**Background**
We sell and lease cleaning machines to contractors who look after shops, clinics and offices. Night cleaning is hard to staff, so they ask for a commercial floor cleaning robot that sweeps, vacuums, scrubs and damp-mops hard floors by itself between furniture. It goes home to the docking station that we already supply. Cleaners look after it, not technicians.

**Goals**
- Sweep at least 400 mm wide and scrub at least 250 mm wide.
- Carry at least 7 L of clean water, 5 L of waste water and 1.5 L of dry dirt.
- Suction of at least 12 kPa at its source.
- Work for 2 hours on a charge at an average draw of 400 W.
- Travel at 1 m/s or more; climb, and hold without power on, a 6 degree ramp with full tanks.
- Stop before open stairs and on light contact.
- Let one person empty and clean it daily, standing on its wheels, without tools.

**Constraints**
- At most 650 mm long, 560 mm wide and 680 mm high, to pass between and under furniture.
- At most 60 kg without water.
- Dock interface, at the rear: two charge contacts 45 mm either side of the centreline, 165 mm above the floor, fed with up to 29.2 V and 20 A; a 14 mm fill spigot 95 mm to the robot's left and a 22 mm drain spigot 95 mm to its right, both 200 mm above the floor.
- Indoors, on wet floors, with detergent, grit and hair.
- Moved between sites by van: shocks of 2 g.
- To be assessed to IEC 63327.
- 1,500 robots a year. Parts and assembly should cost less than 5,000 euros each.

The designer's answer:

### What the brief loads the machine with
I design for 54 kg empty and 14 kg of water, so 68 kg. On 6 degrees the slope pulls with 68 × 9.81 × sin 6° = 70 N, and rolling adds about 13 N. Two hours at 400 W take 800 Wh. A 2 g shock on a 9 kg battery is 177 N. I measure x rearward from the middle of the footprint and z from the floor.

### Dry first, wheels, then wet
The dry deck lies ahead of the drive wheels and the wet deck behind them. In the other order the mops would wet the litter, and it would stick to brush and drawer. The tyres run 169 to 211 mm out, where the side brushes have swept, and ahead of the water. A castor carries the front. Two side brushes sweep dirt inward over 2 × (144 + 85) = 458 mm.

The drive wheels stand 230 mm ahead of the rear edge, so a hard start up a ramp could tip the robot backward. A roller at each rear corner hangs 25 mm above the floor, 178 mm behind the axle. It clears atan(25/178) = 8 degrees and lands before the skirts.

### Tanks side by side
Stacked tanks, each 350 × 340 mm, would be lower, but the bottom one couldn't be opened from above. A wide waste tank would also bear 15 kPa × 0.119 m² = 1.8 kN on its lid. Side by side, the waste lid closes a mouth of 221 × 184 mm and bears 0.61 kN. So clean tank, waste tank and bag chamber stand on one shelf under one lid.

The clean tank is a closed shape with a neck and two feet: rotationally moulded HDPE. The tubs are injection-moulded PP, with flutes in walls and floor against the suction; their lids are ribbed, glass-filled PP.

The waste tank's floor is 85 mm above the drain port, so the water runs out by its own weight through a 15 mm motorised ball valve. A pump would cost more and have to pass grit.

### One fan for two kinds of dirt
Two fans would double a 1.2 kg, 300 W item. One 15 kPa fan draws through a plenum, where a servo swings a vane over the outlet not in use. Suction on that 35.5 mm hole is 15 N. At a friction of 0.4 and 59 mm from the axis it needs 0.35 N m; the servo gives 0.5. The price is that the robot doesn't vacuum dust while it scrubs.

### Decks that lift level and float
A single 70 mm arm would tilt a deck by 21 degrees over 25 mm of lift. Even 3 mm of floor unevenness would raise one mop roller 2 mm above the other. Two parallel 70 mm links keep the deck level. A crank of 14 mm lifts it by a tongue; lowered, the deck rests on the floor by its weight and can drop 3 mm more. The wet deck and its links, about 5 kg, need 49 N × 0.014 m = 0.7 N m of the worm gearmotor's 4. The worm holds without power.

Both hoods are aluminium extrusions with screw ports for 6 mm end plates, which saves welding and separate brackets.

### Turning the rollers
- **Brush:** 56 mm across, 1,500 rpm, belt-driven 2:1. About 28 N on the floor at a friction of 0.4 needs 0.31 N m; the drive gives 0.42.
- **Mops:** two of 50 × 300 mm at 500 rpm. A belt would turn both the same way and drag the deck. Two idler gears reverse the second roller, so their pulls oppose each other. About 45 N × 0.8 × 0.025 m = 0.9 N m is needed, and 1.7 is there. The gears are 42CrMo4, in grease behind a gasket.

Sealed stainless 608 bearings carry all three rollers. The squeegee behind them floats 7 mm down and 6 up on two sprung guides. Their play lets it lean, which brings the lower edge of its front clamp up to 0.47 + 32 × 0.94/27 = 1.6 mm forward. A straight rear edge on the mops' drive plate would leave the clamp only 0.4 mm, so the plate is cut back by 2 mm there.

### Driving, holding and stopping
The ramp needs 83 N × 0.065 m / 2 = 2.7 N m per wheel. Bought hub motors give 6 N m, and 1.2 m/s at 176 rpm. A geared motor beside each wheel would need a wheel shaft with its own bearings in the arm; a hub motor brings them with it. Each hub has a 6 N m spring-applied brake; holding takes 4.5 N m in all.

Each wheel hangs on a 3 mm steel channel arm. A pin in a wider hole limits its travel to (13 − 8) × 88/28 = 16 mm. I expect the preloaded arm to stay on its stop up to about 230 N at the wheel and to reach full travel by 400 N; that is still to be tested. At 400 N, with the tyre 54 mm outboard of the arm's middle, a pivot bush bears about (400 × 54/46 + 126)/(8 × 4) = 19 MPa; if the acetal bush isn't rated for that, a stronger polymer must replace it.

Range sensors look down 25 degrees from z 440 and meet the floor 0.94 m ahead. Braking at 2 m/s² from 1.2 m/s takes 0.36 m. If they don't see floor, the robot keeps to 0.3 m/s and relies on six cliff sensors. The front pair leads the castor by 80 mm, and braking takes 0.3²/(2 × 2) = 23 mm. From 0.5 m/s it would take 63 and leave only 17 mm for sensors and brakes to respond. Just after reversing, the castor's wheels still point ahead and the lead is 30 mm, so the controller also needs a rule to creep until they have swung round. The bumper moves 8 mm and trips Hall switches.

### Battery and wiring
Lead-acid cells at about 35 Wh/kg would weigh 23 kg and break the mass limit. A 25.6 V, 37.5 Ah iron phosphate battery holds 960 Wh in 9 kg and suits the dock's 29.2 V. The stop button drops a contactor that feeds wheels, rollers and fan, and cuts the board's supply to lifts and side brushes; the wheel brakes then close. A diode keeps the charge contacts dead away from the dock.

Most long cables run along the flanks, tied to holes in the shelf's flanges, with slack at wheels and decks. The hub motors' leads leave through their axles.

### Frame and skin for 1,500 a year
Pressing dies for nearly twenty kinds of bent sheet don't fit the cost aim at this volume. The frame is laser-cut steel on extruded posts: a 5 mm base plate with tapped holes, four 20 mm aluminium posts, a 2 mm shelf and a 4 mm top frame. Brackets are cut and bent.

The covers repay moulds, because tabs, bosses and seats come with the shape. The large ones are ABS, about 3 mm thick. Left and right panels need a mould each.

### Building it and looking after it
Running gear goes on the base plate first, then the lifts and the bench-built decks. Battery, pump and valves follow, then the shelf with tubs and fan, the clean tank, electronics, top frame and covers. Rim, lid, console and turret close the top.

For daily care the skirts pull off pegs and magnets. The litter drawer slides out to the right, as do the rollers once thumb screws free their end plates. Two star knobs release the squeegee. Bag and strainer come out under the lid.

### Check against the brief
- **Size:** met; 581 × 501 × 600 mm over brushes, ports, camera pods and turret, within 650 × 560 × 680. The bumper's foam may add 650 − 581 = 69 mm at most.
- **Mass:** met, 53.8 kg of 60.
- **Widths:** met; 458 mm swept, 300 scrubbed (400 and 250 asked). Along a wall about 100 mm stays unscrubbed.
- **Clean water:** met, against 7 L. The dock's filling stops at about 7.6 L and the pump at 0.8 L, so its full 0.4 L/min lasts only 17 minutes.
- **Waste water:** met; work stops at about 5.5 L, above the 5 asked.
- **Dry dirt:** to be tested; the bag has about 1.7 L of room, but only some 1.45 L of it lies below the inlet's mouth. The drawer adds 56 cm² × 0.9 cm = 0.05 L below its sill, which makes 1.5 L with nothing to spare; filling both must show that they hold it.
- **Suction:** met by the fan's rating of 15 kPa against 12; less at the floor.
- **Run time:** met, 2.4 hours at 400 W when new; at 800/960 = 83% of its capacity the battery is due for replacement.
- **Speed and ramp:** met by 1.2 m/s against 1, torque and brake; tyre grip on wet ramps to be tested.
- **Stairs and contact:** stairs to be tested, contact missed. The bumper is a sensor, not a cushion, and its 8 mm end before the braking does. It needs a foam face; impact tests must set its thickness and the speed near people. Flanks and rear sense no contact at all; they need switches too, which aren't in the model yet.
- **Daily care without tools:** met for drawer, rollers, squeegee, bag and waste tank, which drains at the dock and opens by hand. Changing a side brush takes a key from below; its hub must be made to snap on.
- **Dock interface:** met; contacts 45 mm either side at z 165, 14 mm fill spigot 95 mm left and 22 mm drain spigot 95 mm right at z 200, and a diode for 30 V and 30 A.
- **Wet floors, detergent, grit and hair:** to be tested; the rollers' bearings are sealed and stainless, but hub motors and castor must be shown to last.
- **Van shocks:** to be tested; the battery's 177 N go into two steel cradles and a strap.
- **IEC 63327:** to be tested.
- **Cost:** not costed; bought parts, moulds and assembly must be priced before release. One fan, the gravity drain, bought drives and die-free brackets serve it.

Two more weak spots: the squeegee can't swing, so tight turns may leave water; and a jammed side brush can mark the D-shaped bore of its plastic hub, which needs a metal insert that isn't drawn yet. Someone could slip on that water, so the robot passes straight over each tight turn again, pump off and suction on.

The lower speed without floor in sight and the second pass are rules for the controller, and must be tried before release. The foam's thickness, the speed near people, the creep after reversing, the switches on flanks and rear and the side brushes' new hub still have to be worked out, and all must be in place and tried before release too; the model below has none of them yet.

design.py (build123d, millimetres) builds the pieces and their assembly, and ends with product, the parts list, where each made piece names the folder of its shop programs. Its other words: bodies: what moves as one, the first standing still; joins: how the copies of a body hold; joints: a tree, each at 0 in the pose drawn; stops: copies that meet at the end of a range; loops: pins that close a linkage; couples: gears, screws, belts and cables; rolls: how it runs on the floor; springs: their two ends; cables: drawn only; order: each copy with the way it comes from, and how far; show: about six seconds of the product at work; along: threaded on before the wire is fixed; carries: the load of its use; yearly: how many are made in a year; spec: the ratings, loads, sizes and flows of such a product; drives: what moves each axis. Part 1 of 5:

FILE: design.py
"""Autonomous commercial floor cleaning robot. +x points to the rear, -y to the robot's left, the floor is z = 0."""
import math
from collections import namedtuple
from contextlib import contextmanager
from functools import cache

from build123d import *


# A plan outline of eight tangent arcs: bowed front, front corners, bowed flanks (widest at x = widest), rear corners, bowed rear.
Plan = namedtuple("Plan", "front front_r nose_r half widest side_r tail_r rear rear_r")


def corners_of(u0, u1, v0, v1, r):
    return [(u0, v0, r), (u1, v0, r), (u1, v1, r), (u0, v1, r)]


# ---- Covers
WALL = 3
SEAM = 1
SKIRT = Plan(-286, 650, 92, 234, 155, 5800, 36, 288, 680)
SHOULDER = Plan(-268, 640, 85, 221, 60, 2600, 26, 268, 560)  # the silver panels under the rim
BROW = Plan(-281, 440, 102, 221, 60, 2600, 26, 268, 560)  # the rim
RAKE = 0.045  # the rim's rise toward the rear
SKIRT_Z = (33, 47, 104, 118)  # lower edge, both creases, upper edge
SKIRT_IN = (12, 0, 0, 8)
BAND_Z, BAND_DEPTH = (72, 81), 0.8
BUMPER_END, BUMPER_GAP, SKIRT_END, REAR_SKIRT_Z = -171, 8, 212, 44
CHIN_W, HEEL_X = 38, 186
TRIM_END, TRIM_Z = -164, (139, 146)
PANEL_Y = 198  # seam of side and rear panels
PANEL_FOOT, PANEL_PEAK = -110, -6  # the slanted front edge of the side panel
RIM_Z = (482, 494, 498, 505, 514)  # at x = 0: lower edge in front and behind, crease, upper edge behind and in front
RIM_STEP = (-26, -6)
LID_END, LID_GAP, BAND_RISE = 205, 3.5, 4  # the dark band behind the lid stands proud of it
DOME = [(497, RAKE, 1, 101, 26), (516, RAKE, 12, 94, 26), (536, 0.062, 31, 86, 28), (541, 0.040, 100, 60, 30), (541.5, 0.034, 165, 36, 20)]  # height, rake, inset, corner radii
DOME_TAIL = 0.42  # share of the inset at the rear
FACE = [(115, -267, 630, 82), (230, -264, 630, 85), (330, -262, 630, 88), (400, -259, 630, 90), (440, -252, 590, 92), (462, -270, 460, 98), (490, -286, 410, 101)]  # height, front, bow, corner radius
FACE_HALF = (215, 217)
DISPLAY_W, DISPLAY_Z, DISPLAY_R = 268, (210, 363), 13
SLOT_W, SLOT_H, SLOT_Z = 96, 27, 414
LENS_D, LENS_Z = 14, 453
RECESS_X, RECESS_Y, RECESS_Z, RECESS_TILT = -217, 163, 440, 25
STRIP_ENDS, STRIP_W, STRIP_Y = ((-57, 230), (21, 453)), 13, (215, 222)
POD_AT, POD_ANGLE, POD_Y, POD_H = (151, 390), 53, 222.3, 28
POD_BASE, POD_TOP = (124, 31), (78, 25)
TURRET_X, STOP_X, STOP_Z, CONSOLE_W = 188, 83, 535, 94
TURRET_Z, CAP_Z, CAP_D, HEIGHT = 550, 582, 85, 600
POD_SCREW, POD_WINDOW = 45, (86, 18, 13)
DRAFT = math.tan(math.radians(1))
TAB_W, TAB_REACH, TAB_DRAFT = 26, 19, 0.01  # slotted tabs hold the panels to base plate and top frame
SKIRT_SCREWS = [(-132, 201), (-24, 204), (138, 208), (180, 208)]
TRIM_SCREWS = [(-259, 52), (-248, 126)]
REAR_SCREWS = [(260, 47), (248, 140)]
SKIRT_HOLDS, HOLD_REACH, HOLD_PEG_Z, HOLD_MAGNET_Z, HOLD_TANG = [SKIRT_SCREWS[0], SKIRT_SCREWS[-1]], 11, 98, 80, 13  # all three skirts pull off by hand
PEG_D, MAGNET_D, MAGNET_T, CENTRE_SEAM = 6, 10, 3, (0.8, 0.5)
SHELL_SCREWS = [(-238, 42), (-238, 86)]
PANEL_SCREWS = [(40, 187), (160, 186)]
BACK_SCREWS = [(232, 105)]
DECK_SCREWS, PAD_HOLE = [(-200, 105), (-90, 185), (110, 185)], 5  # the holes' play takes up the rim's shrinkage
UPSTAND, DECK_DRAIN, NECK_HOLE = 8, (133, 189), 68  # the deck holds a litre of spilt water, and drains to the floor
DOCK_X, DOCK = 278, corners_of(-122, 122, 140, 226, 14)  # the rear, with all that it carries
CONTACTS, FILL_AT, DRAIN_AT, SWITCH_AT, EXHAUST_AT = [(-45, 165), (45, 165)], (-95, 200), (95, 200), (0, 200), (115, 262)

# ---- Frame
SHEET, CLINCH_D = 3, 5.4  # the hole of a clinch nut M4
BASE_Z, BASE_T = 121, 5
BASE_TOP = BASE_Z + BASE_T
SHELF_Z, SHELF_T = 283, 2
SHELF_TOP = SHELF_Z + SHELF_T
TOP_Z, FRAME_T = 456, 4
FRAME_TOP = TOP_Z + FRAME_T
DECK_Z = 466
POST, POSTS, POST_SCREW_Z = 20, [(-150, 185), (205, 185)], 267
SHELF_EDGE_Z, SHELF_X, SHELF_LIP, TIE_HOLES = POST_SCREW_Z - 10, (-172, 216), 14, range(-110, 171, 70)
DOWEL_D, DOWEL_HOLE, POST_KEY = 4, 3.99, 5.85  # one dowel clocks each post by its hollow, another is the shelf's ledge
FRAME = [(-248, 22, 2), (-248, 100, 6), (-204, 132, 6), (-194, 184, 6), (-165, 198, 20), (60, 209, 300), (219, 203, 12), (248, 110, 100)]
FRAME_WINDOW, RAIL_Y, RAIL_W = (-174, 191, -177, 177), -54, 20  # the rail holds the clean tank down and carries the stop button
PLUG_WINDOW = (-207, -181, -94, 94)  # over the sockets of board and computer
STOP_FEET, LEAD_HOLE = [(STOP_X - 10, RAIL_Y), (STOP_X + 10, RAIL_Y)], (232, 0)
BULK_X, BULK_Y, BULK_T = -232, 125, 2
BULK_FEET, BULK_HEADS = [(-245, 28)], [(-216, 64)]
BATTERY, PAD_FREE, PAD_T, STRAP_W, STRAP_Y, STRAP_PITCH = (-224, -116, 125, 150), 4, 2.8, 36, 141, 18
BATTERY_X, CRADLE_Y, CRADLE_H = sum(BATTERY[:2]) / 2, (103, 125), 25
STRAP_X, STRAP_SCREWS = (BATTERY_X - STRAP_W / 2, BATTERY_X + STRAP_W / 2), [(BATTERY_X + way * STRAP_PITCH / 2, STRAP_Y) for way in (-1, 1)]
BRIDGE_X, BRIDGE_Z, BRIDGE_T, BRIDGE_Y, BRIDGE_HOLE_Z, SWITCH_NUT = 222, 510.5, 3, 57.5, 490, 4
BRIDGE_SCREWS, CONSOLE_SCREWS, LIDAR_SCREWS = [(204, 32)], [(158, 24)], [(TURRET_X, 30)]
HINGE_X, HINGE_Z, LID_ARM_Y, LID_SCREWS, LID_SEAT_Z, LID_OPEN = 240, 524, 58.5, [(0, 76), (160, 76)], 526, 80
SPOKE_ANGLE, SPOKE_W, GOOSENECK_R, LID_TAB_W = 236, 12, 44, 20  # each arm's spoke runs from the hinge to its gooseneck
LID_STOP_R, LID_STOP_D, HEEL = 25, 7, (228, 244)  # the open lid's spokes lie against the heads of two screws, and the bridge leans on its heels
CATCH, CATCH_Z, CATCH_GAP = (-232, 0), 490, 0.3  # a pair of magnets keeps the lid shut

# ---- Running gear
WHEEL_X, WHEEL_D, WHEEL_Y = 58, 130, (169, 211)
AXLE_Z, AXLE_D, AXLE_FLATS = WHEEL_D / 2, 14, 12
PIVOT_X, SPRING_X, STOP_PITCH, STOP_HOLE, ARM_Y, ARM_TOP = -30, 24, 28, 13, (112, 160), 87  # each arm lies on its stop up to 230 N at the wheel, and yields 16 mm by 400 N
SPRING_Z, WEB_X = 44, -6  # the arm's web, on which the spring stands; the debris box draws out ahead of it
ARM_MID, PEG_H = sum(ARM_Y) / 2, 7.6
PIN_D, BUSH_D, BUSH_GAP = 8, 10, 1.35  # flanged polymer bushes 8 x 10 x 4
BRACKET_Y = (ARM_Y[0] - BUSH_GAP, ARM_Y[1] + BUSH_GAP)
BRACKET_HOLES = (10, 17)  # apart from the middle, out from the inner face
CASTOR_X, CASTOR_Z, CASTOR_D, CASTOR_TRAIL, CASTOR_BOLTS, CASTOR_FEET = -195, 100, 75, 25, 22, (20, 56)
GUIDE_Y, GUIDE_Z, GUIDE_X, GUIDE_PLATE, GUIDE_T, GUIDE_SCREWS = 90, (60, 100), -264, -239, 5, [(-219, 82), (-219, 98)]
INSERT_D, INSERT_L, INSERT_HOLE = 8.7, 9.5, 8  # heat-set insert M6
SWITCH_Z = sum(GUIDE_Z) / 2
GUIDE_HOLE, RIB_Y = 8.4, 77  # the play lets one end of the bumper go back alone
CLIFFS, CLIFF_LEAD = [(-250, 8), (-44, 195), (203, 199)], 11  # they look down ahead of the castor, and ahead of and behind each tyre's outer edge
TAIL_X, TAIL_Y, TAIL_Z, TAIL_D, TAIL_W, TAIL_SCREWS = 236, 204, 36, 22, 14, (172, 187)  # anti-tip rollers: they clear a ramp of 8 degrees, and land before the skirts do
GUARD_X, GUARD_Y, GUARD_W, GUARD_H, GUARD_EAR = (0, 114), 189, 52, 25, 7

# ---- Side brushes
SIDE_X, SIDE_Y, SIDE_R, TUFTS, TUFT_D = -202, 144, 85, 12, 2.6
CUP_Z, CUP_EARS, SIDE_BOLTS, HUB_Z = 55, 31, 15.5, 36
TUFT_ROOT, TUFT_ANGLE = (19.5, 43.5), 45
GROMMETS, GROMMET_D = [(SIDE_X, SIDE_Y), (WHEEL_X, 78), (-128, 141)], 18

# ---- Decks
HOOD_TOP, ROOF_T, PORT_DEPTH, PLATE_T, COVER_H, THIN = 64, 5, 13, 6, 25, 2.5
SEAT_D, JOURNAL_D, HEX = 21.99, 8, 10  # F608 flanged bearings, in N7 seats
IDLE_R, IDLE_GAP = JOURNAL_D / 2 - 0.01, 0.5  # with the right skirt and their thumb screws off, the idle plates and rollers slide out sideways
JOURNAL_R, GEAR_BORE, SHOULDER_GAP, FLAT_L, FLAT_DEPTH = JOURNAL_D / 2 + 0.006, JOURNAL_D + 0.03, 1.6, 9, 0.5
KEY_W, KEY_L, KEY_SEAT, SEAT_W, KEYWAY, KEY_AT = 2, 12, 2.8, 1.98, 5.1, 15.5  # DIN 6885 A 2 x 2 x 12 in a P9 seat; its middle from the drive plate's inner face
DRY_X, BRUSH_D, DRY_Y, DRY_HALF = -80, 56, 170, 34
BRUSH_Z, DRY_MOTOR_Z, PULLEYS = BRUSH_D / 2, 90.5, (32, 16)  # 3M belt, 198 long
DRY_PORTS = [(-27.5, 55.5), (27.5, 55.5), (-31.5, 14), (31.5, 14)]
DRY_COVER = [(-33, 6.5, 5), (33, 6.5, 5), (33, 46, 8), (24, 66, 20), (24, 115, 20), (-24, 115, 20), (-24, 66, 20), (-33, 46, 8)]
DRY_COVER_SCREWS = [(-24, 17), (24, 17), (0, 106)]
MOTOR_D, MOTOR_PILOT, MOTOR_HOLE, MOTOR_BOLTS = 42, 22, 4.1, [(-12, -12), (12, -12), (12, 12), (-12, 12)]
PILOT_HOLE, PILOT_SEAT = MOTOR_PILOT + 1, MOTOR_PILOT + 0.03  # the brush motor shifts to tension its belt; the mop motor's pilot, in an F7 seat, sets the pinion's mesh
DRY_HOSE_Y, DRY_HOSE, WET_HOSE, DRY_SEAT, WET_SEAT, DRY_BORE, WET_BORE = 110, 32, 22, 25, 17.5, 22, 15
TRAY_X, TRAY_Y, TRAY_Z, TRAY_SILL, TRAY_GRIP = (37.6, 71.6), 97, (9.5, 48), 21, (46, 70, 196)  # a drawer behind the brush, drawn out to the right
SLEEVE_T, SLEEVE_Y, SLEEVE_SCREWS, TRAY_CATCH = 1, 96, (-70, 0, 70), (58, 85)
PORT_R, LIP_T, LIP_GAP = 4.2, 1.5, (4, 0.5)  # the rubber lips leave the air a gap of 4 in front and 0.5 behind
WET_X, MOP_D, MOP_PITCH, WET_Y, WET_HALF = 175, 50, 52, 152.5, 55
MOP_Z, BAR_Z, BAR_SEAT, FEED_Y, NIPPLE_D, NIPPLE_TOP = MOP_D / 2, 44, 8.1, 90, 12, 84
WET_PORTS = [(-50, 47), (0, 55.5), (50, 47)]
MODULE, MOP_TEETH, IDLER_TEETH, PINION_TEETH, GEAR_W, BACKLASH = 1, 28, 40, 17, 8, 0.1
IDLER_X = MODULE * IDLER_TEETH / 2
IDLER_Z = MOP_Z + math.sqrt((MODULE * (MOP_TEETH + IDLER_TEETH) / 2) ** 2 - (MOP_PITCH / 2 - IDLER_X) ** 2)
PINION_Z = IDLER_Z + MODULE * (IDLER_TEETH + PINION_TEETH) / 2
WET_COVER = [(-47, 6.5, 6), (47, 6.5, 6), (47, 85, 22), (4, 85, 4), (4, 113, 14), (-45, 113, 14)]
WET_COVER_SCREWS = [(0, 15), (-20, 104)]
WET_BULGE, WET_BULGE_H = corners_of(-41, 38, 10.5, 44, 6), 40
GEAR_GAP, SEAL_FREE, SEAL_T, SEAL_W = 1.9, 1.5, 1, 3.5  # the gears run in grease, behind a foam gasket
SQUEEGEE_X, SQUEEGEE_R, SQUEEGEE_L, SQUEEGEE_BAR, SQUEEGEE_Z = 264, 700, 396, 20, 26
BLADE_T, STRIP_T, STRIP_H, STRIP_HOLE, NOTCH, BLADE_SCREWS, KNOB_Y = 3, 1, 18, 4.5, (4, 6), (-15, -9, -3, 3, 9, 15), 74
KNOB_X = SQUEEGEE_X - SQUEEGEE_R + math.sqrt(SQUEEGEE_R**2 - KNOB_Y**2)
CARRIER_SCREWS = [(WET_X + 35, -9), (WET_X + 35, 9)]
FLOAT, ROLL, SLIDER_D, SLIDER_PLAY, GUIDE_D, GUIDE_LIP = (-7, 6), 1.8, 8, 0.9, 14, 2  # the squeegee floats, sprung, on the shoulders of its two knobs, and rolls in their play
GUIDE_NUT, GUIDE_NECK, GUIDE_RELIEF = 7, 12, 1.5  # a thin nut M14 x 1.5 holds each guide in its carrier, and seats the spring
END_SEAL = 10

# ---- Deck lifts. u runs from the deck's middle toward its tower.
LIFT, LINK_L, LINK_Z, HANGER_Y, HANGER_U, TOWER_U = 25, 70, (151, 215), 27, 25, 89
LINK_U, LINK_ANGLE = math.sqrt(LINK_L**2 - (LIFT / 2) ** 2), math.degrees(math.asin(LIFT / 2 / LINK_L))
LINK_Y = HANGER_Y + BUSH_GAP + SHEET
TOWER_Y = LINK_Y + BUSH_GAP + SHEET
CRANK_U, CRANK_Y, CRANK_Z, FOLLOWER_D, LIFT_BOLTS = 63, 16, sum(LINK_Z) / 2, 13, 14
DROP = 3  # a lowered deck lies on the floor by its weight, and can follow it so far down
CRANK_R = (LIFT + DROP) / 2
CRANK_ANGLE = math.degrees(math.acos(1 - DROP / CRANK_R))  # past its lowest point, where the roller meets the tongue
FOLLOWER_U, FOLLOWER_Z = CRANK_U - CRANK_R * math.sin(math.radians(CRANK_ANGLE)), CRANK_Z - CRANK_R + DROP
HANGER_SCREWS, TOWER_SCREWS = [(-9, 14), (14, 14)], [(56, 50), (75, 50)]

# ---- Tanks, air and water
TANK, TANK_TOP, TANK_NECK, TANK_FEET = corners_of(-168, 186, -172, -22, 22), 455, (-90, -100), [(-96, -51), (150, -60)]
TUB_TOP, DISH, GASKET_T, GASKET_W = 482, 8, 3, 3.2
BAG_TUB, WASTE_TUB = corners_of(-169, -49, -17, 172, 18), corners_of(-40, 186, -17, 172, 18)  # for a 2 L bag, and 6 L up to the float guard
BAG_IN, WASTE_IN, BAG_OUT, WASTE_OUT, WASTE_DRAIN = (-94, 120), (152, 62), (-86, 17), (-2, 17), (152, 146)
BAG_FEET, WASTE_FEET = [(-147, 20), (-147, 148), (-68, 150)], [(94.5, 10), (150, 105), (-22, 155)]
BAG_FLUTES, WASTE_FLUTES = ((-126,), (58, 112)), ((30, 73, 116), (40, 104))  # at these x and y; they stiffen walls and floor against 15 kPa
FLUTE_W, FLUTE_DEPTH, FLUTE_TOP, GUTTER, LID_RIBS, LID_EAVE = 14, 9, 462, 40, 36, 9
TUB_OPENING = corners_of(BAG_TUB[0][0] - 5, WASTE_TUB[1][0] + 5, BAG_TUB[0][1] - 5, BAG_TUB[2][1] + 5, 23)
DRAIN_D, DRAIN_BORE, DRAIN_TURN = 19, 16, -45  # the waste runs out by its own weight, through a full-bore ball valve
VANE_AT, VANE_R, VANE_SWING = (-44, 59), 42 * math.sqrt(2), 90
PLENUM = [(-112, -26, 22), (22, -26, 22), (108, 82, 22), (108, 162, 22), (0, 162, 22), (-112, 41, 22)]
PLENUM_Z, PLENUM_SCREWS = 255, [(-105, 59), (-45, -33), (70, 23), (115, 138), (-30, 140)]
FELT_T, FELT_HOLE, PLENUM_RIM, VANE_T = 3, 35.5, SHELF_Z - 2, 2.7
VANE_Z = SHELF_Z - FELT_T - 0.1 - VANE_T
FAN_AT, FAN_BOLTS = (55, 112), 35
SERVO_SCREWS = [(VANE_AT[0] + u, VANE_AT[1] + v) for u in (-5, 5) for v in (-14.5, 34.5)]  # standard servo, 49 x 10

# ---- Electrics: middle (x, y), length, width, height
FEED_PUMP, FILL_VALVE, DRAIN_VALVE = ((45, -125), 84, 42, 40), ((228, -105), 30, 36, 30), (WASTE_DRAIN, 56, 50, 42)
DIODE = ((222, 62), 30, 26, 20)
LEVEL_AT, LOW_AT, FULL_AT = (-146, -100), (-100, 305), (138, 446)  # clean full (x, y); clean low, at 0.8 L, and waste full, at 5.5 L (y, z, in the rear walls)
CONTACTOR, FUSE, BUS = ((-82, 172), 40, 36, 48), ((-76, -62), 50, 22, 22), ((20, 140), 120, 36, 28)
WHEEL_DRIVER, ROLLER_DRIVER = ((-30, -118), 134, 96, 30), ((108, -132), 80, 64, 26)
BOARD, BOARD_AT, BOARD_HOLES, STANDOFF = (104, 140, 1.6), (-60, 360), (47, 65), 8
OUTPUTS = ["Feed pump", "Fill valve", "Drain valve", "LED bars", "Contactor"]
INPUTS = ["Bumper 1", "Bumper 2", "Cliff 1", "Cliff 2", "Cliff 3", "Cliff 4", "Cliff 5", "Cliff 6", "Range 1", "Range 2", "Clean full", "Clean low", "Waste full"]
PLUGS = {  # the first pin of each of the board's plugs
    "Battery": (-44, 42), "Stop button": (-44, -8), "Computer": (11, 62), "Drivers": (24, 62), "Servo": (17, 51), "Fan": (32, 51), "Dry lift": (-33, -30), "Wet lift": (33, -30),
    "Battery data": (22, 41), "Left brush": (-37, -61), "Right brush": (-22, -61),
    **{name: (10 * k - 6.25, -61) for k, name in enumerate(OUTPUTS)}, **{name: (39 - 13 * (k // 8), 8.5 * (k % 8) - 19) for k, name in enumerate(INPUTS)},
}
COMPUTER, SOCKET_DEPTH, SOCKETS = ((58, 345), 92, 84, 36), 9, [(y, high) for high in (12, 27) for y in (-30, -10, 10, 30)]  # its sockets face up
SCREEN_SCREWS, DEPTH_SCREWS, CAMERA_SCREWS = [(108, 228), (108, 272)], [(30, SLOT_Z)], [(14, 439)]


# ---------------------------------------------------------------- shapes that many pieces use
SUB, KEEP = Mode.SUBTRACT, Mode.INTERSECT
FAR = 700
SLOPE = math.tan(math.radians(0.6))  # the draft of ribs and of walls that stand like ribs


def block(x0, x1, y0, y1, z0, z1):
    return Solid.make_box(abs(x1 - x0), abs(y1 - y0), abs(z1 - z0), Plane((min(x0, x1), min(y0, y1), min(z0, z1))))


def rod(d, start, end, end_d=None):
    """A cylinder or cone between two points."""
    way = Vector(end) - Vector(start)
    if end_d is None:
        return Solid.make_cylinder(d / 2, way.length, Plane(start, z_dir=way))
    return Solid.make_cone(d / 2, end_d / 2, way.length, Plane(start, z_dir=way))


def across(y):
    """The plane at y in which a sketch has (x, z); it extrudes toward -y."""
    return Plane.XZ.offset(-y)


def rounded(corners, plane=Plane.XY):
    """A closed outline through corners (u, v) or (u, v, radius)."""
    stops = []
    for before, here, after in zip(corners[-1:] + corners, corners, corners[1:] + corners[:1]):
        p, r = Vector(*here[:2]), here[2] if len(here) > 2 else 0
        a, b = (Vector(*before[:2]) - p).normalized(), (Vector(*after[:2]) - p).normalized()
        half = math.acos(max(-1, min(1, a.dot(b)))) / 2
        reach = r / math.tan(half)
        stops.append((p + a * reach, p + (a + b).normalized() * (r / math.sin(half) - r), p + b * reach) if r else (p,))
    edges = []
    for stop, following in zip(stops, stops[1:] + stops[:1]):
        if len(stop) == 3:
            edges.append(Edge.make_three_point_arc(*stop))
        if (following[0] - stop[-1]).length > 1e-6:
            edges.append(Edge.make_line(stop[-1], following[0]))
    return plane * Wire(edges)


def oblong(u0, u1, v0, v1, r=0, plane=Plane.XY):
    return rounded(corners_of(u0, u1, v0, v1, r), plane)


def centred(w, h, r, plane):
    return oblong(-w / 2, w / 2, -h / 2, h / 2, r, plane)


def prism(wire, way):
    return Solid.extrude(Face(wire), Vector(way))


def blend(*wires):
    return Solid.make_loft(list(wires), ruled=True)


def grown(corners, d):
    """Anticlockwise corners (u, v, radius), moved outward by d."""
    out = []
    for before, here, after in zip(corners[-1:] + corners, corners, corners[1:] + corners[:1]):
        p = Vector(*here[:2])
        a, b = (p - Vector(*before[:2])).normalized(), (Vector(*after[:2]) - p).normalized()
        q = p + Vector(a.Y + b.Y, -a.X - b.X) * (d / (1 + a.dot(b)))
        out.append((q.X, q.Y, here[2] + math.copysign(1, a.cross(b).Z) * d if len(here) > 2 and here[2] else 0))
    return out


def drafted(corners, rim, floor, wall=0, plane=Plane.XY):
    """A moulded body that has these corners at its rim and narrows toward its floor; with a wall, the room in it, open at the rim."""
    way = math.copysign(1, floor - rim)
    levels = (rim - way * bool(wall), floor - way * wall)
    return blend(*(rounded(grown(corners, -wall - DRAFT * (z - rim) * way), plane.offset(z)) for z in levels))


def boss(d, tip, root):
    """A moulded stud, d across at its tip."""
    return rod(d, tip, root, d + 2 * DRAFT * math.dist(tip, root))


def bent(path, t, plane, start, end):
    """Sheet of thickness t along a centre line (u, v), bent at an inner radius of t, from start to end along the plane's normal."""
    left, right = [], []
    for k, here in enumerate(path):
        p = Vector(*here)
        a = (p - Vector(*path[k - 1])).normalized() if k else None
        b = (Vector(*path[k + 1]) - p).normalized() if k < len(path) - 1 else a
        a = b if a is None else a
        shift, turn = Vector(-a.Y - b.Y, a.X + b.X) * (t / 2 / (1 + a.dot(b))), round(a.cross(b).Z, 6)
        for side, way in ((left, 1), (right, -1)):
            q = p + shift * way
            side.append((q.X, q.Y, (t if turn * way > 0 else 2 * t) if turn else 0))
    return prism(rounded(left + right[::-1], plane.offset(start)), plane.z_dir * (end - start))


def drilled(d, places, start, end, plane=Plane.XY):
    """Holes at places (u, v), from start to end along the plane's normal."""
    return [rod(d, plane.from_local_coords((u, v, start)), plane.from_local_coords((u, v, end))) for u, v in places]


def cored(d, places, tip, mouth, plane=Plane.XY):
    """Moulded holes along the plane's normal, d across at the core pin's tip."""
    return [rod(d, plane.from_local_coords((u, v, tip)), plane.from_local_coords((u, v, mouth)), d + 2 * TAB_DRAFT * abs(mouth - tip)) for u, v in places]


def polar(r, angle, centre=(0, 0)):
    return centre[0] + r * math.cos(math.radians(angle)), centre[1] + r * math.sin(math.radians(angle))


def turned(profile):
    """A solid of revolution about z from corners (r, z)."""
    return Solid.revolve(Face(rounded(profile, Plane.XZ)), 360, Axis.Z)


def both(places):
    """Places (x, y) and their mirror images."""
    return [(x, side * y) for x, y in places for side in (-1, 1)]


def mirrored(piece):
    with BuildPart() as other:
        mirror(piece, about=Plane.XZ)
    return other.part


# ---------------------------------------------------------------- the outer skin
def inset(p, d, rear=None):
    rear = d if rear is None else rear
    return Plan(p.front + d, p.front_r - d, p.nose_r - d, p.half - d, p.widest, p.side_r - d, p.tail_r - d, p.rear - rear, p.rear_r - rear)


def bow(a, middle, b):
    """Poles of the cubic curve that follows the arc through three points."""
    chord, rise = b - a, middle - (a + b) / 2
    push = chord * ((1 - (2 * rise.length / chord.length) ** 2) / 3)
    return [a, a + push + rise * (4 / 3), b - push + rise * (4 / 3), b]


def arcs(p, z, rake=0):
    """The plan's eight arcs at height z, rising by rake toward the rear."""
    front, side, rear = Vector(p.front + p.front_r, 0), Vector(p.widest, p.half - p.side_r), Vector(p.rear - p.rear_r, 0)

    def corner(centre, big, r, way):
        a, b, span = big - r, p.side_r - r, side - centre
        along = (a * a - b * b + span.length**2) / (2 * span.length)
        unit = span.normalized()
        at = centre + unit * along + Vector(-unit.Y, unit.X) * way * math.sqrt(a * a - along * along)
        u, v = (at - centre).normalized(), (at - side).normalized()
        return [at + u * r, at + (u + v).normalized() * r, at + v * r]

    nose, tail = corner(front, p.front_r, p.nose_r, -1), corner(rear, p.rear_r, p.tail_r, 1)[::-1]
    half = [*nose, side + ((nose[2] + tail[0]) / 2 - side).normalized() * p.side_r, *tail]
    ring = [*half, Vector(p.rear, 0), *(Vector(q.X, -q.Y) for q in half[::-1]), Vector(p.front, 0), half[0]]
    ring = [Vector(q.X, q.Y, z + rake * q.X) for q in ring]
    return [bow(*ring[k:k + 3]) for k in range(0, 16, 2)]


def outline(p, z, rake=0):
    return Wire([Edge.make_bezier(*poles) for poles in arcs(p, z, rake)])


def plate_outline(p, z):
    return Wire([Edge.make_three_point_arc(a, (a + b * 3 + c * 3 + d) / 8, d) for a, b, c, d in arcs(p, z)])


def hull(rows, wall=0):
    """A body through rows (z, plan) or (z, plan, rake), less a wall."""
    return blend(*(outline(inset(plan, wall), z, *rake) for z, plan, *rake in rows))


def flowing(nets):
    """A smooth body that starts and ends on its first and last outline, and leans toward those between."""
    ends = [Face(Wire([Edge.make_bezier(*poles) for poles in net])) for net in (nets[0], nets[-1])]
    return Solid(Shell([*ends, *(Face.make_bezier_surface(list(patch)) for patch in zip(*nets))])).fix()


def under(z, x0=-FAR, x1=FAR):
    """All that lies under the raked plane through height z at x = 0."""
    return prism(rounded([(x0, 0), (x1, 0), (x1, z + RAKE * x1), (x0, z + RAKE * x0)], across(FAR)), (0, -2 * FAR, 0))


def tab(x, y, z, way, length, full=TAB_REACH):
    """A drafted tab with a seat and an open slot for the screw at x, y; it reaches its wall along way (degrees), and a wall's thickness at full."""
    def section(u, w, t):
        return centred(w, t, 0, Plane((u, 0, WALL / 2), x_dir=(0, 1, 0), z_dir=(1, 0, 0)))

    with BuildPart() as piece:
        add(blend(*(section(u, w, WALL + 2 * TAB_DRAFT * (u - full)) for u, w in ((-7, TAB_W - 6), (length, TAB_W)))))
        add(blend(section(-5, 10, WALL - 1), section(-1.2, 10.2, WALL), section(1.2, 10.4, WALL), section(5, 10.6, WALL - 1)))
        add(prism(rounded([(-8, -2.6), (2.25, -2.25, 2.2), (2.25, 2.25, 2.2), (-8, 2.6)]), (0, 0, WALL)), mode=SUB)
    return Location((x, y, z), (0, 0, way)) * piece.part


@cache
def skirt_body(wall=0):
    """Bumper and skirts as one body, with the flat chin in front and the flat heels behind."""
    rows = [(z, inset(SKIRT, d)) for z, d in zip(SKIRT_Z, SKIRT_IN)]
    rows = [(20, inset(SKIRT, 12 + 13 * 12 / 14)), *rows[1:3], (125, inset(SKIRT, 12))]
    upright = hull([(20, SKIRT), (SKIRT_Z[1], SKIRT)], wall)
    chin = blend(*(oblong(-w + wall, w - wall, 10, 60, 0, Plane.YZ.offset(x)) for x, w in ((-300, CHIN_W / 2 - 1), (-240, CHIN_W / 2 + 2))))
    heel = prism(rounded([(HEEL_X + wall, -260), (FAR, -260), (FAR, 260), (HEEL_X + wall, 260), (HEEL_X + wall - 40, 215), (HEEL_X + wall - 40, -215)]), (0, 0, 60))
    with BuildPart() as body:
        add(hull(rows, wall))
        add(upright & chin)
        add(upright & heel)
    return body.part


@cache
def band(x0, x1):
    """The shallow band round bumper and skirts."""
    rows = [(BAND_Z[0] - 1, inset(SKIRT, -1)), (BAND_Z[0] + BAND_DEPTH, inset(SKIRT, BAND_DEPTH)), (BAND_Z[1] - BAND_DEPTH, inset(SKIRT, BAND_DEPTH)), (BAND_Z[1] + 1, inset(SKIRT, -1))]
    return block(x0, x1, -260, 260, BAND_Z[0] - 0.5, BAND_Z[1] + 0.5) - hull(rows)


WAIST = [(SKIRT_Z[3] - 4, inset(SKIRT, 6)), (124, inset(SKIRT, 11)), (133, inset(SKIRT, 12))]


@cache
def silver_body(wall=0):
    return hull([*WAIST, (RIM_Z[2], SHOULDER, RAKE)], wall)


@cache
def trim_body(wall=0):
    return hull([*WAIST, (TRIM_Z[0] - wall / 3, inset(SKIRT, 12.2)), (TRIM_Z[1] + 3 - wall / 3, inset(SKIRT, 22))], wall)


@cache
def dark_body(wall=0):
    """The front shell leans back to the camera slot, then flares to the brow."""
    nets = []
    for z, front, front_r, nose in FACE:
        up = (z - WAIST[-1][0]) / (RIM_Z[2] - WAIST[-1][0])
        shares = (1 - up) / SKIRT.side_r, up / SHOULDER.side_r
        widest = (shares[0] * SKIRT.widest + shares[1] * SHOULDER.widest) / sum(shares)
        half = FACE_HALF[0] + (FACE_HALF[1] - FACE_HALF[0]) * up
        nets.append(arcs(inset(Plan(front, front_r, nose, half - 3 * up * (1 - up), widest, 1 / sum(shares), 30, 150, 900), wall), z))
    return flowing(nets)


def recess_plane(side, behind=0):
    """The floor of a recess, which faces forward and down; z points into the robot."""
    a = math.radians(RECESS_TILT)
    return Plane((RECESS_X, side * RECESS_Y, RECESS_Z), x_dir=(0, 1, 0), z_dir=(math.cos(a), 0, math.sin(a))).offset(behind)


def recess(side, wall=0):
    """The bell-shaped pocket in an upper front corner, from which a range sensor looks out."""
    y, z, w = side * RECESS_Y, RECESS_Z, wall
    floor = [(-side * (13 + w), -12 - w, 4 + w), (side * 50, -22 - w, 2), (side * 50, 15 + w, 2), (-side * (10 + w), 13 + w, 8 + w)]
    mouth = [(y - side * (31 + w), z - 27 - w, 6 + w), (y + side * 52, z - 30 - w, 2), (y + side * 52, z + 19 + w, 2), (y - side * (13 + w), z + 17 + w, 12 + w)]
    return blend(rounded(floor, recess_plane(side, w)), rounded(mouth, Plane.YZ.offset(-265)))


def panel_edge(wall=0):
    """The side panel's outline; its front edge is a bevel down to the front shell."""
    def edge(y, grow):
        run = (PANEL_PEAK - PANEL_FOOT) / (RIM_Z[1] - TRIM_Z[0])
        z, shift = TRIM_Z[0] + grow, -grow * 0.75
        return rounded([(-200, 100), (320, 100), (320, 560), (PANEL_FOOT + shift + run * (560 - TRIM_Z[0]), 560), (PANEL_FOOT + shift + run * grow, z, 26 - grow), (-200, z)], across(y))

    return blend(edge(-240, -27 - wall * 1.4), edge(-PANEL_Y, 15 - wall * 1.4))


@cache
def rim_body(wall=0):
    return hull([(RIM_Z[0] - 8, BROW, RAKE), (RIM_Z[2], inset(BROW, 0.6), RAKE), (RIM_Z[4] + 4, inset(BROW, 15.5, 8), RAKE)], wall)


def under_seam(lift=0):
    """All that lies under the stepped seam between rim and lid."""
    steps = [(-FAR, RIM_Z[4]), (RIM_STEP[0] + lift / 2, RIM_Z[4]), (RIM_STEP[1] + lift / 2, RIM_Z[3]), (FAR, RIM_Z[3])]
    return prism(rounded([(-FAR, 0), *((x, z + RAKE * x + lift) for x, z in steps), (FAR, 0)][::-1], across(FAR)), (0, -2 * FAR, 0))


@cache
def dome_body(wall=0):
    """Lid and rear band as one cushion; the rows of DOME are its control outlines."""
    nets = []
    for k, (z, rake, d, nose, tail) in enumerate(DOME):
        before, after = DOME[max(k - 1, 0)], DOME[min(k + 1, len(DOME) - 1)]
        rise, run = after[0] - before[0], after[2] - before[2]
        slope, rear_slope = math.atan2(rise, run), math.atan2(rise, run * DOME_TAIL)
        plan = inset(BROW, d, d * DOME_TAIL)._replace(nose_r=nose, tail_r=tail)
        nets.append(arcs(inset(plan, wall * math.sin(slope), wall * math.sin(rear_slope)), z - wall * math.cos(slope), rake))
    return flowing(nets)


def console_plan(grow, z):
    """The dark tongue that carries stop button and turret."""
    w = CONSOLE_W / 2 + grow
    return rounded([(STOP_X - 60 - grow, -w, w), (FAR, -w), (FAR, w), (STOP_X - 60 - grow, w, w)], Plane.XY.offset(z))


def strip_plane(y):
    (x0, z0), (x1, z1) = STRIP_ENDS
    return Plane(((x0 + x1) / 2, -y, (z0 + z1) / 2), x_dir=(x1 - x0, 0, z1 - z0), z_dir=(0, -1, 0))


STRIP_L = round(math.dist(*STRIP_ENDS)) + STRIP_W


def pod_plane(side, y=POD_Y):
    """x runs along the pod, z out of the panel; its camera looks forward and down."""
    a = math.radians(POD_ANGLE)
    return Plane((POD_AT[0], side * y, POD_AT[1]), x_dir=(-side * math.cos(a), 0, side * math.sin(a)), z_dir=(0, side, 0))


# ---------------------------------------------------------------- covers
def make_bumper():
    with BuildPart() as bumper:
        add(skirt_body())
        add(skirt_body(WALL), mode=SUB)
        add(block(-FAR, BUMPER_END, -FAR, FAR, SKIRT_Z[0], SKIRT_Z[3] - SEAM), mode=KEEP)
        add(band(-FAR, BUMPER_END - 8), mode=SUB)
        add(block(-FAR, 0, -CENTRE_SEAM[0] / 2, CENTRE_SEAM[0] / 2, SKIRT_Z[1] + 1, SKIRT_Z[2] - 1) - skirt_body(CENTRE_SEAM[1]), mode=SUB)
        seats = [(y, z) for y in (-GUIDE_Y, GUIDE_Y) for z in GUIDE_Z]  # bosses for the guide screws and the magnets
        magnets = [(y, SWITCH_Z + 3) for y in (-GUIDE_Y, GUIDE_Y)]
        add([boss(d, (GUIDE_X, y, z), (-285, y, z)) & skirt_body(WALL / 2) for d, places in ((15, seats), (10, magnets)) for y, z in places])
        ribs = [corners_of(y - 1.8, y + 1.8, SWITCH_Z - 12, SWITCH_Z + 12, 0) for y in (-RIB_Y, RIB_Y)]  # they stop it on the brackets
        add([drafted(rib, -285, GUIDE_PLATE - BUMPER_GAP, 0, Plane.YZ) & skirt_body(WALL / 2) for rib in ribs])
        add(cored(INSERT_HOLE, seats, GUIDE_X - 12, GUIDE_X, Plane.YZ) + drilled(6.1, magnets, GUIDE_X, GUIDE_X - 3, Plane.YZ) + cored(4.5, magnets, GUIDE_X - 12, GUIDE_X, Plane.YZ), mode=SUB)
    return bumper.part


def hold_plane(x, y, way):
    """The face of the skirt bracket at this screw; z points out along way (degrees), y up."""
    out = Vector(*polar(1, way))
    return Plane(Vector(x, y) + out * HOLD_REACH, x_dir=Vector(-out.Y, out.X), z_dir=out)


def skirt_holds(planes):
    """At each bracket a peg that carries the skirt and a boss for the magnet that keeps it on: what is added, and what is cored"""
    more, less = [], []
    for plane in planes:
        spot = lambda z, out: plane.from_local_coords((0, z, out))
        more += [boss(d, spot(z, 0), spot(z, 25)) & skirt_body(WALL / 2) for d, z in ((PEG_D + 2.5, HOLD_PEG_Z), (MAGNET_D + 3.5, HOLD_MAGNET_Z))]
        more += [rod(PEG_D - 0.6, spot(HOLD_PEG_Z, -6), spot(HOLD_PEG_Z, 0.5), PEG_D)]
        less += cored(3, [(0, HOLD_PEG_Z)], 11, -6, plane) + cored(MAGNET_D - 1.5, [(0, HOLD_MAGNET_Z)], 11, 0, plane) + drilled(MAGNET_D + 0.1, [(0, HOLD_MAGNET_Z)], 0, MAGNET_T, plane)
    return more, less


HOLDS = {"Left": [(x, -y, -90) for x, y in SKIRT_HOLDS], "Right": [(x, y, 90) for x, y in SKIRT_HOLDS], "Rear": [(x, y, 0) for x, y in both(REAR_SCREWS[1:])]}


@cache
def make_left_skirt():
    more, less = skirt_holds(hold_plane(*hold) for hold in HOLDS["Left"])
    with BuildPart() as skirt:
        add(skirt_body())
        add(skirt_body(WALL), mode=SUB)
        add(block(BUMPER_END + BUMPER_GAP, SKIRT_END, -FAR, 0, SKIRT_Z[0], SKIRT_Z[3]), mode=KEEP)
        add(band(BUMPER_END + BUMPER_GAP + 8, SKIRT_END - 6), mode=SUB)
        add(more)
        add(less, mode=SUB)
    return skirt.part


def make_right_skirt():
    return mirrored(make_left_skirt())


def make_rear_skirt():
    more, less = skirt_holds(hold_plane(*hold) for hold in HOLDS["Rear"])
    with BuildPart() as skirt:
        add(skirt_body())
        add(skirt_body(WALL), mode=SUB)
        add(block(SKIRT_END + SEAM, FAR, -FAR, FAR, REAR_SKIRT_Z, SKIRT_Z[3]), mode=KEEP)
        add(band(SKIRT_END + SEAM + 6, FAR), mode=SUB)
        add(more)
        add(less, mode=SUB)
    return skirt.part


def make_waist_trim():
    with BuildPart() as trim:
        add(trim_body())
        add(trim_body(WALL), mode=SUB)
        add(dark_body(-0.3), mode=SUB)
        add([tab(x, y, SKIRT_Z[3], 180, 30, 5) & trim_body(WALL / 2) for x, y in both(TRIM_SCREWS)])
        add(block(-FAR, TRIM_END, -FAR, FAR, SKIRT_Z[3], TRIM_Z[1]), mode=KEEP)
    return trim.part


def display_plan(grow, x):
    return oblong(-DISPLAY_W / 2 - grow, DISPLAY_W / 2 + grow, DISPLAY_Z[0] - grow, DISPLAY_Z[1] + grow, DISPLAY_R + grow, Plane.YZ.offset(x))


def slot_plan(grow, x):
    return oblong(-SLOT_W / 2 - grow, SLOT_W / 2 + grow, SLOT_Z - SLOT_H / 2 - grow, SLOT_Z + SLOT_H / 2 + grow, 12 + grow, Plane.YZ.offset(x))


@cache
def shell_body(wall=0):
    return dark_body(wall).cut(recess(-1, wall), recess(1, wall))


SHELL_LAP = 12  # it runs on behind the side panels
SHELL_EDGE = [(-300, BASE_TOP), (PANEL_FOOT + SHELL_LAP, BASE_TOP), *((x, RIM_Z[0] + RAKE * x - 0.5) for x in (PANEL_PEAK + SHELL_LAP, -300))]


def make_front_shell():
    with BuildPart() as shell:
        add(shell_body())
        add(shell_body(WALL + 0.4), mode=SUB)
        with BuildSketch(across(260)):
            Polygon(*SHELL_EDGE, align=None)
        extrude(amount=520, mode=KEEP)
        add(prism(display_plan(0.3, -300), (90, 0, 0)) - dark_body(2.1), mode=SUB)  # rebate for the window
        add([prism(display_plan(-6, -300), (90, 0, 0)), prism(slot_plan(0.1, -300), (90, 0, 0))], mode=SUB)
        add(drilled(LENS_D, [(0, LENS_Z)], -300, -230, Plane.YZ), mode=SUB)
        add(drilled(13, [(side * (RECESS_Y + 2), RECESS_Z + 1.5) for side in (-1, 1)], RECESS_X - 5, RECESS_X + 8, Plane.YZ), mode=SUB)
        add([tab(x, y, FRAME_TOP, 180, 45) & dark_body(WALL / 2) for x, y in both(SHELL_SCREWS)])
    return shell.part


def make_display_window():
    with BuildPart() as window:
        add(prism(display_plan(0, -300), (90, 0, 0)))
        add(dark_body(), mode=KEEP)
        add(dark_body(2), mode=SUB)
    return window.part


BEZEL_X = -251


def make_camera_bezel():
    with BuildPart() as bezel:
        add(blend(slot_plan(0.1, -266), slot_plan(-0.15, BEZEL_X)))
        add(dark_body(-0.4), mode=KEEP)
        add(blend(slot_plan(-0.2, -265), slot_plan(-3.6, BEZEL_X + 1)) + prism(slot_plan(-3.6, BEZEL_X + 1), (-1, 0, 0)), mode=SUB)
    return bezel.part


def pod_seat(wall=0):
    """The flat seat of a pod."""
    return prism(centred(POD_BASE[0] - 2 * wall, POD_BASE[1] - 2 * wall, 4.5 - wall, pod_plane(-1, POD_Y - wall)), (0, 6, 0))


@cache
def panel_body(wall=0):
    return (silver_body(wall) & panel_edge(wall)) + pod_seat(wall)


@cache
def make_left_panel():
    top = [(x, RIM_Z[1] + RAKE * x - 0.5) for x in (300, PANEL_PEAK + 11)]
    with BuildPart() as panel:
        add(panel_body())
        add(panel_body(WALL), mode=SUB)
        add(dark_body(-0.3), mode=SUB)
        with BuildSketch(across(-PANEL_Y - 0.5)):
            Polygon((TRIM_END + 0.5, SKIRT_Z[3]), (300, SKIRT_Z[3]), *top, (PANEL_PEAK - 9, RIM_Z[0] - 1.5), (TRIM_END + 0.5, 200), align=None)
        extrude(amount=60, mode=KEEP)
        add(prism(centred(STRIP_L + 0.2, STRIP_W + 0.2, STRIP_W / 2, strip_plane(230)), (0, 20, 0)), mode=SUB)
        add(drilled(3.2, [(-POD_SCREW, 0), (POD_SCREW, 0)], 1, -6, pod_plane(-1)) + drilled(9, [(0, 0)], 1, -6, pod_plane(-1)), mode=SUB)
        add([tab(x, -y, z, -90, reach) & silver_body(WALL / 2) for places, z, reach in ((SKIRT_SCREWS, SKIRT_Z[3], 30), (PANEL_SCREWS, FRAME_TOP, 40)) for x, y in places])
    return panel.part


def make_right_panel():
    return mirrored(make_left_panel())


@cache
def back_body(wall=0):
    return silver_body(wall) + drafted(grown(DOCK, 1 - wall), 250, DOCK_X - wall, 0, Plane.YZ)


def make_rear_panel():
    y, z = EXHAUST_AT
    with BuildPart() as panel:
        add(back_body())
        add(back_body(WALL), mode=SUB)
        add(block(150, FAR, -PANEL_Y + 0.5, PANEL_Y - 0.5, SKIRT_Z[3], FAR) & under(RIM_Z[1] - 0.5), mode=KEEP)
        add((boss(DRY_HOSE, (240, y, z), (275, y, z)) - boss(DRY_HOSE - 5.4, (276, y, z), (239, y, z))) & silver_body(WALL / 2))
        add([prism(oblong(y - w, y + w, z + dz - 4.5, z + dz + 4.5, 4, Plane.YZ.offset(250)), (30, 0, 0)) for dz, w in ((-5.5, 11), (5.5, 11))], mode=SUB)
        add([prism(oblong(u - 48, u + 48, h, h + 4, 1.9, Plane.YZ.offset(250)), (30, 0, 0)) for u in (-53, 53) for h in range(360, 441, 10)], mode=SUB)  # cooling slots
        for d, places in ((6.3, CONTACTS), (12.3, [FILL_AT]), (22.3, [SWITCH_AT, DRAIN_AT])):
            add(drilled(d, places, 270, 285, Plane.YZ), mode=SUB)
        add([tab(x, v, h, 0, 30) & silver_body(WALL / 2) for places, h in ((REAR_SCREWS, SKIRT_Z[3]), (BACK_SCREWS, FRAME_TOP)) for x, v in both(places)])
    return panel.part


def well(wall=0):
    """The deck under the lid, seen from below; with a wall, its room."""
    return blend(outline(inset(BROW, 22.5 + wall, 15 + wall)._replace(tail_r=14 - wall), DECK_Z + wall), outline(inset(BROW, 21 + wall, 13.5 + wall)._replace(tail_r=15 - wall), 535))


def under_rim(lift=0):
    edge = [(-300, RIM_Z[0]), (PANEL_PEAK - 10, RIM_Z[0]), (PANEL_PEAK + 10, RIM_Z[1]), (300, RIM_Z[1])]
    return prism(rounded([(-300, 400), (300, 400), *((x, z + RAKE * x + lift) for x, z in edge[::-1])], across(260)), (0, -520, 0))


COVER_SCREWS, PLUG_D = both(SHELL_SCREWS + PANEL_SCREWS + BACK_SCREWS + BULK_HEADS), 9  # a key reaches them through the deck, so that the rim stays on when a panel comes off


def catch_post(face, root):
    """It carries one of the catch's magnets, from the height of its face to that of its root"""
    return boss(MAGNET_D + 3.5, (*CATCH, face), (*CATCH, root))


def catch_seat(face, floor):
    return cored(MAGNET_D - 1.5, [CATCH], floor, face) + drilled(MAGNET_D + 0.1, [CATCH], face, face + math.copysign(MAGNET_T, floor - face))

def make_top_rim():
    pads = both(DECK_SCREWS + BRIDGE_SCREWS) + STOP_FEET
    with BuildPart() as rim:
        add(rim_body() & under_seam())
        add(rim_body(WALL) & under_seam(-WALL), mode=SUB)
        add(under_rim(), mode=SUB)
        add(well() & under_seam(-WALL / 2))  # the deck
        add(well(WALL), mode=SUB)
        add([boss(10, (x, y, FRAME_TOP), (x, y, DECK_Z + 1)) for x, y in pads])
        add([drafted(corners_of(*HEEL, y - 1.2, y + 1.2, 0), DECK_Z + 1, FRAME_TOP) for _, y in both([(0, BRIDGE_Y - BRIDGE_T / 2)])])  # ribs under the bridge's heels
        top = DECK_Z + WALL + UPSTAND
        add([drafted(grown(TUB_OPENING, 2.4), DECK_Z + 1, top), boss(18.6, (*LEAD_HOLE, top), (*LEAD_HOLE, DECK_Z + 1)), boss(7.5, (*DECK_DRAIN, TOP_Z - 10), (*DECK_DRAIN, DECK_Z + 1))])
        add([drafted(grown(TUB_OPENING, 0.25), top + 1, DECK_Z - 1), *cored(15, [LEAD_HOLE], DECK_Z - 1, top + 1), *cored(4.5, [DECK_DRAIN], DECK_Z + WALL, TOP_Z - 10)], mode=SUB)
        add(catch_post(CATCH_Z, DECK_Z + 1))
        add(catch_seat(CATCH_Z, DECK_Z + WALL), mode=SUB)
        with BuildSketch(Plane.XY.offset(DECK_Z - 8)):
            with Locations(TANK_NECK):
                Circle(NECK_HOLE / 2)
            with Locations(*pads):
                Circle(PAD_HOLE / 2)
            with Locations(*COVER_SCREWS):
                Circle(PLUG_D / 2)
        extrude(amount=12, mode=SUB)
    return rim.part


def finger_notch():
    """In the lid's front edge, to lift it by"""
    z = RIM_Z[4] + RAKE * BROW.front
    return prism(rounded([(-35, z - 1), (35, z - 1), (27, z + 5), (-27, z + 5)], Plane.YZ.offset(BROW.front)), (35, 0, 0))


def make_lid():
    with BuildPart() as lid:
        add(dome_body())
        add(dome_body(WALL), mode=SUB)
        add([under_seam(0.8), block(LID_END, FAR, -FAR, FAR, 0, FAR), prism(console_plan(SEAM, 480), (0, 0, 100))], mode=SUB)
        add(finger_notch(), mode=SUB)
        add([boss(8, (x, y, LID_SEAT_Z), (x, y, 555)) & dome_body(WALL / 2) for x, y in both(LID_SCREWS)])
        add([hole & dome_body(WALL) for hole in cored(2.45, both(LID_SCREWS), LID_SEAT_Z + 19, LID_SEAT_Z)], mode=SUB)
        add([boss(4, (x, y, RIM_Z[4] + RAKE * x - 2), (x, y, 530)) & dome_body(WALL / 2) for x, y in both([(-256.5, 45)])])  # it rests on two pips
        add(under_seam(), mode=SUB)
        add(catch_post(CATCH_Z + CATCH_GAP, 520) & dome_body(WALL / 2))
        add([hole & dome_body(WALL) for hole in catch_seat(CATCH_Z + CATCH_GAP, 520)], mode=SUB)
    return lid.part


@cache
def console_body(wall=0):
    """The cushion with its raised band, the turret's seat, the stop button's dish and the wells of two screws."""
    foot = LID_END + LID_GAP + 1.5 + wall
    ramp = [(foot - 1, 480), (FAR, 480), (FAR, 570), (foot + 22, 570), (foot, 548)]  # the lid's edge swings over it
    with BuildPart() as body:
        add(Pos(0, 0, BAND_RISE) * dome_body(wall))
        add(prism(rounded(ramp, across(FAR)), (0, -2 * FAR, 0)), mode=KEEP)
        add(boss(CONSOLE_W - 5 + 2 * wall, (TURRET_X, 0, TURRET_Z - wall), (TURRET_X, 0, 570)), mode=SUB)
        add(dome_body(wall))
        add(boss(CONSOLE_W - 4 - 2 * wall, (TURRET_X, 0, TURRET_Z - wall), (TURRET_X, 0, 535)))
        add(rod(46 + wall, (STOP_X, 0, STOP_Z - wall), (STOP_X, 0, 550 - wall), 96 + wall), mode=SUB)
        add([boss(8.6 + 1.4 * wall, (x, y, BRIDGE_Z + WALL - wall), (x, y, 555)) for x, y in both(CONSOLE_SCREWS)], mode=SUB)
    return body.part


def make_console():
    with BuildPart() as console:
        add(console_body())
        add(console_body(WALL), mode=SUB)
        add(under_seam() - block(0, 200, -60, 60, 0, FAR), mode=SUB)
        add(prism(console_plan(0, 480), (0, 0, 100)) + block(LID_END + LID_GAP, FAR, -FAR, FAR, 480, 580), mode=KEEP)
        add(drilled(46, [(TURRET_X, 0)], 540, 560) + drilled(22.3, [(STOP_X, 0)], 525, 540) + drilled(4.5, both(CONSOLE_SCREWS), 505, 520), mode=SUB)
    return console.part


def make_turret_neck():
    """Black, but clear to the lidar's infrared."""
    high = CAP_Z - TURRET_Z
    with BuildPart() as neck:
        with BuildSketch(Plane.XZ):
            add(Face(rounded([(29, 0), (44, 0), (43.9, 1.5), (42, 2.5), (31, 2.5, 2), (26.5, high), (24.4, high), (24.4, high + 2), (22.9, high + 2), (23.5, high - 2), (24.5, high - 2.5)])))
        revolve(axis=Axis.Z)
    return neck.part


def cap_body(wall=0):
    """The flared bowl, with its nose."""
    nose = drafted(corners_of(-CAP_D / 2 - 3, -20, -10, 10, 3.5), 11, 0, wall)
    return rod(70 - wall, (0, 0, wall), (0, 0, 11 + bool(wall)), CAP_D - 2.4 * wall + 1.4 * bool(wall)) + nose


def make_turret_bowl():
    with BuildPart() as bowl:
        add(cap_body())
        add(cap_body(2), mode=SUB)
        Hole(24.5, 3)
    return bowl.part


def make_turret_cap():
    r, high = CAP_D / 2, HEIGHT - CAP_Z - 11
    with BuildPart() as cap:
        with BuildSketch(Plane.XZ):
            with BuildLine():
                ThreePointArc((0, high), (r / 2, high - 1.4), (r - 0.1, 1.4))
                Polyline((r - 0.1, 1.4), (r, 0), (r - 4, 0))
                ThreePointArc((r - 4, 0), (r / 2, high - 3.5), (0, high - 2))
                Line((0, high - 2), (0, high))
            make_face()
        revolve(axis=Axis.Z)
        add(drafted(corners_of(-r - 3, -r + 5, -10, 10, 3.5), 0, 1.8))  # closes the nose
    return cap.part


STRIP = corners_of(-STRIP_L / 2, STRIP_L / 2, -STRIP_W / 2, STRIP_W / 2, STRIP_W / 2 - 0.1)


def make_light_strip():
    high = STRIP_Y[1] - STRIP_Y[0]
    with BuildPart() as strip:
        add(drafted(STRIP, 0, high))
        chamfer(strip.faces().sort_by(Axis.Z)[-1].edges(), 1)
        add(drafted(STRIP, 0, high, 2), mode=SUB)
    return strip.part


def pod_body(wall=0):
    return blend(centred(POD_BASE[0] - 2.6 * wall, POD_BASE[1] - 2 * wall, 4.5 - wall, Plane.XY), centred(POD_TOP[0] - wall, POD_TOP[1] - 2 * wall, 4.5 - wall, Plane.XY.offset(POD_H - wall)))


def pod_window(start, end):
    length, high, z = POD_WINDOW
    return blend(*(oblong(-length / 2 - g, length / 2 + g, z - high / 2 - g, z + high / 2 + g, high / 2 - 0.5 + g, across(y)) for y in (start, end) for g in [DRAFT * (-12 - y)]))


def make_pod():
    with BuildPart() as pod:
        add(pod_body())
        fillet(pod.faces().sort_by(Axis.Z)[-1].edges(), 2)
        add(pod_body(THIN), mode=SUB)
        add([boss(6.5, (x, 0, 0), (x, 0, POD_H)) & pod_body(THIN / 2) for x in (-POD_SCREW, POD_SCREW)])
        add(cored(2.2, [(-POD_SCREW, 0), (POD_SCREW, 0)], 16.5, 0), mode=SUB)
        add(pod_window(-20, -9), mode=SUB)
    return pod.part


# ---------------------------------------------------------------- frame
def ears(unit):
    """The two screws of a bought unit that stands on feet."""
    (x, y), length = unit[:2]
    return [(x - length / 2 - 5, y), (x + length / 2 + 5, y)]


def lift_places(places):
    """Places (u, y) of both lifts on the base plate."""
    return [(x + way * u, y) for x, way in ((DRY_X, 1), (WET_X, -1)) for u, y in both(places)]


BRACKET_SCREWS = [(PIVOT_X + STOP_PITCH / 2 + dx, y) for dx in (-BRACKET_HOLES[0], BRACKET_HOLES[0]) for y in (BRACKET_Y[0] - BRACKET_HOLES[1], BRACKET_Y[1] + BRACKET_HOLES[1])]
CASTOR_SCREWS = [(CASTOR_X + dx, CASTOR_FEET[1]) for dx in (-CASTOR_FEET[0], CASTOR_FEET[0])]
CUP_SCREWS = [(SIDE_X, SIDE_Y - CUP_EARS), (SIDE_X, SIDE_Y + CUP_EARS)]
BASE_UNITS = {"Feed pump": FEED_PUMP, "Solenoid valve": FILL_VALVE, "Drain valve": DRAIN_VALVE, "Contactor": CONTACTOR, "Fuse": FUSE, "Terminal block": BUS, "Charge diode": DIODE}
GUARD_SCREWS = [(GUARD_X[0] - GUARD_EAR, GUARD_Y), (GUARD_X[1] + GUARD_EAR, GUARD_Y)]
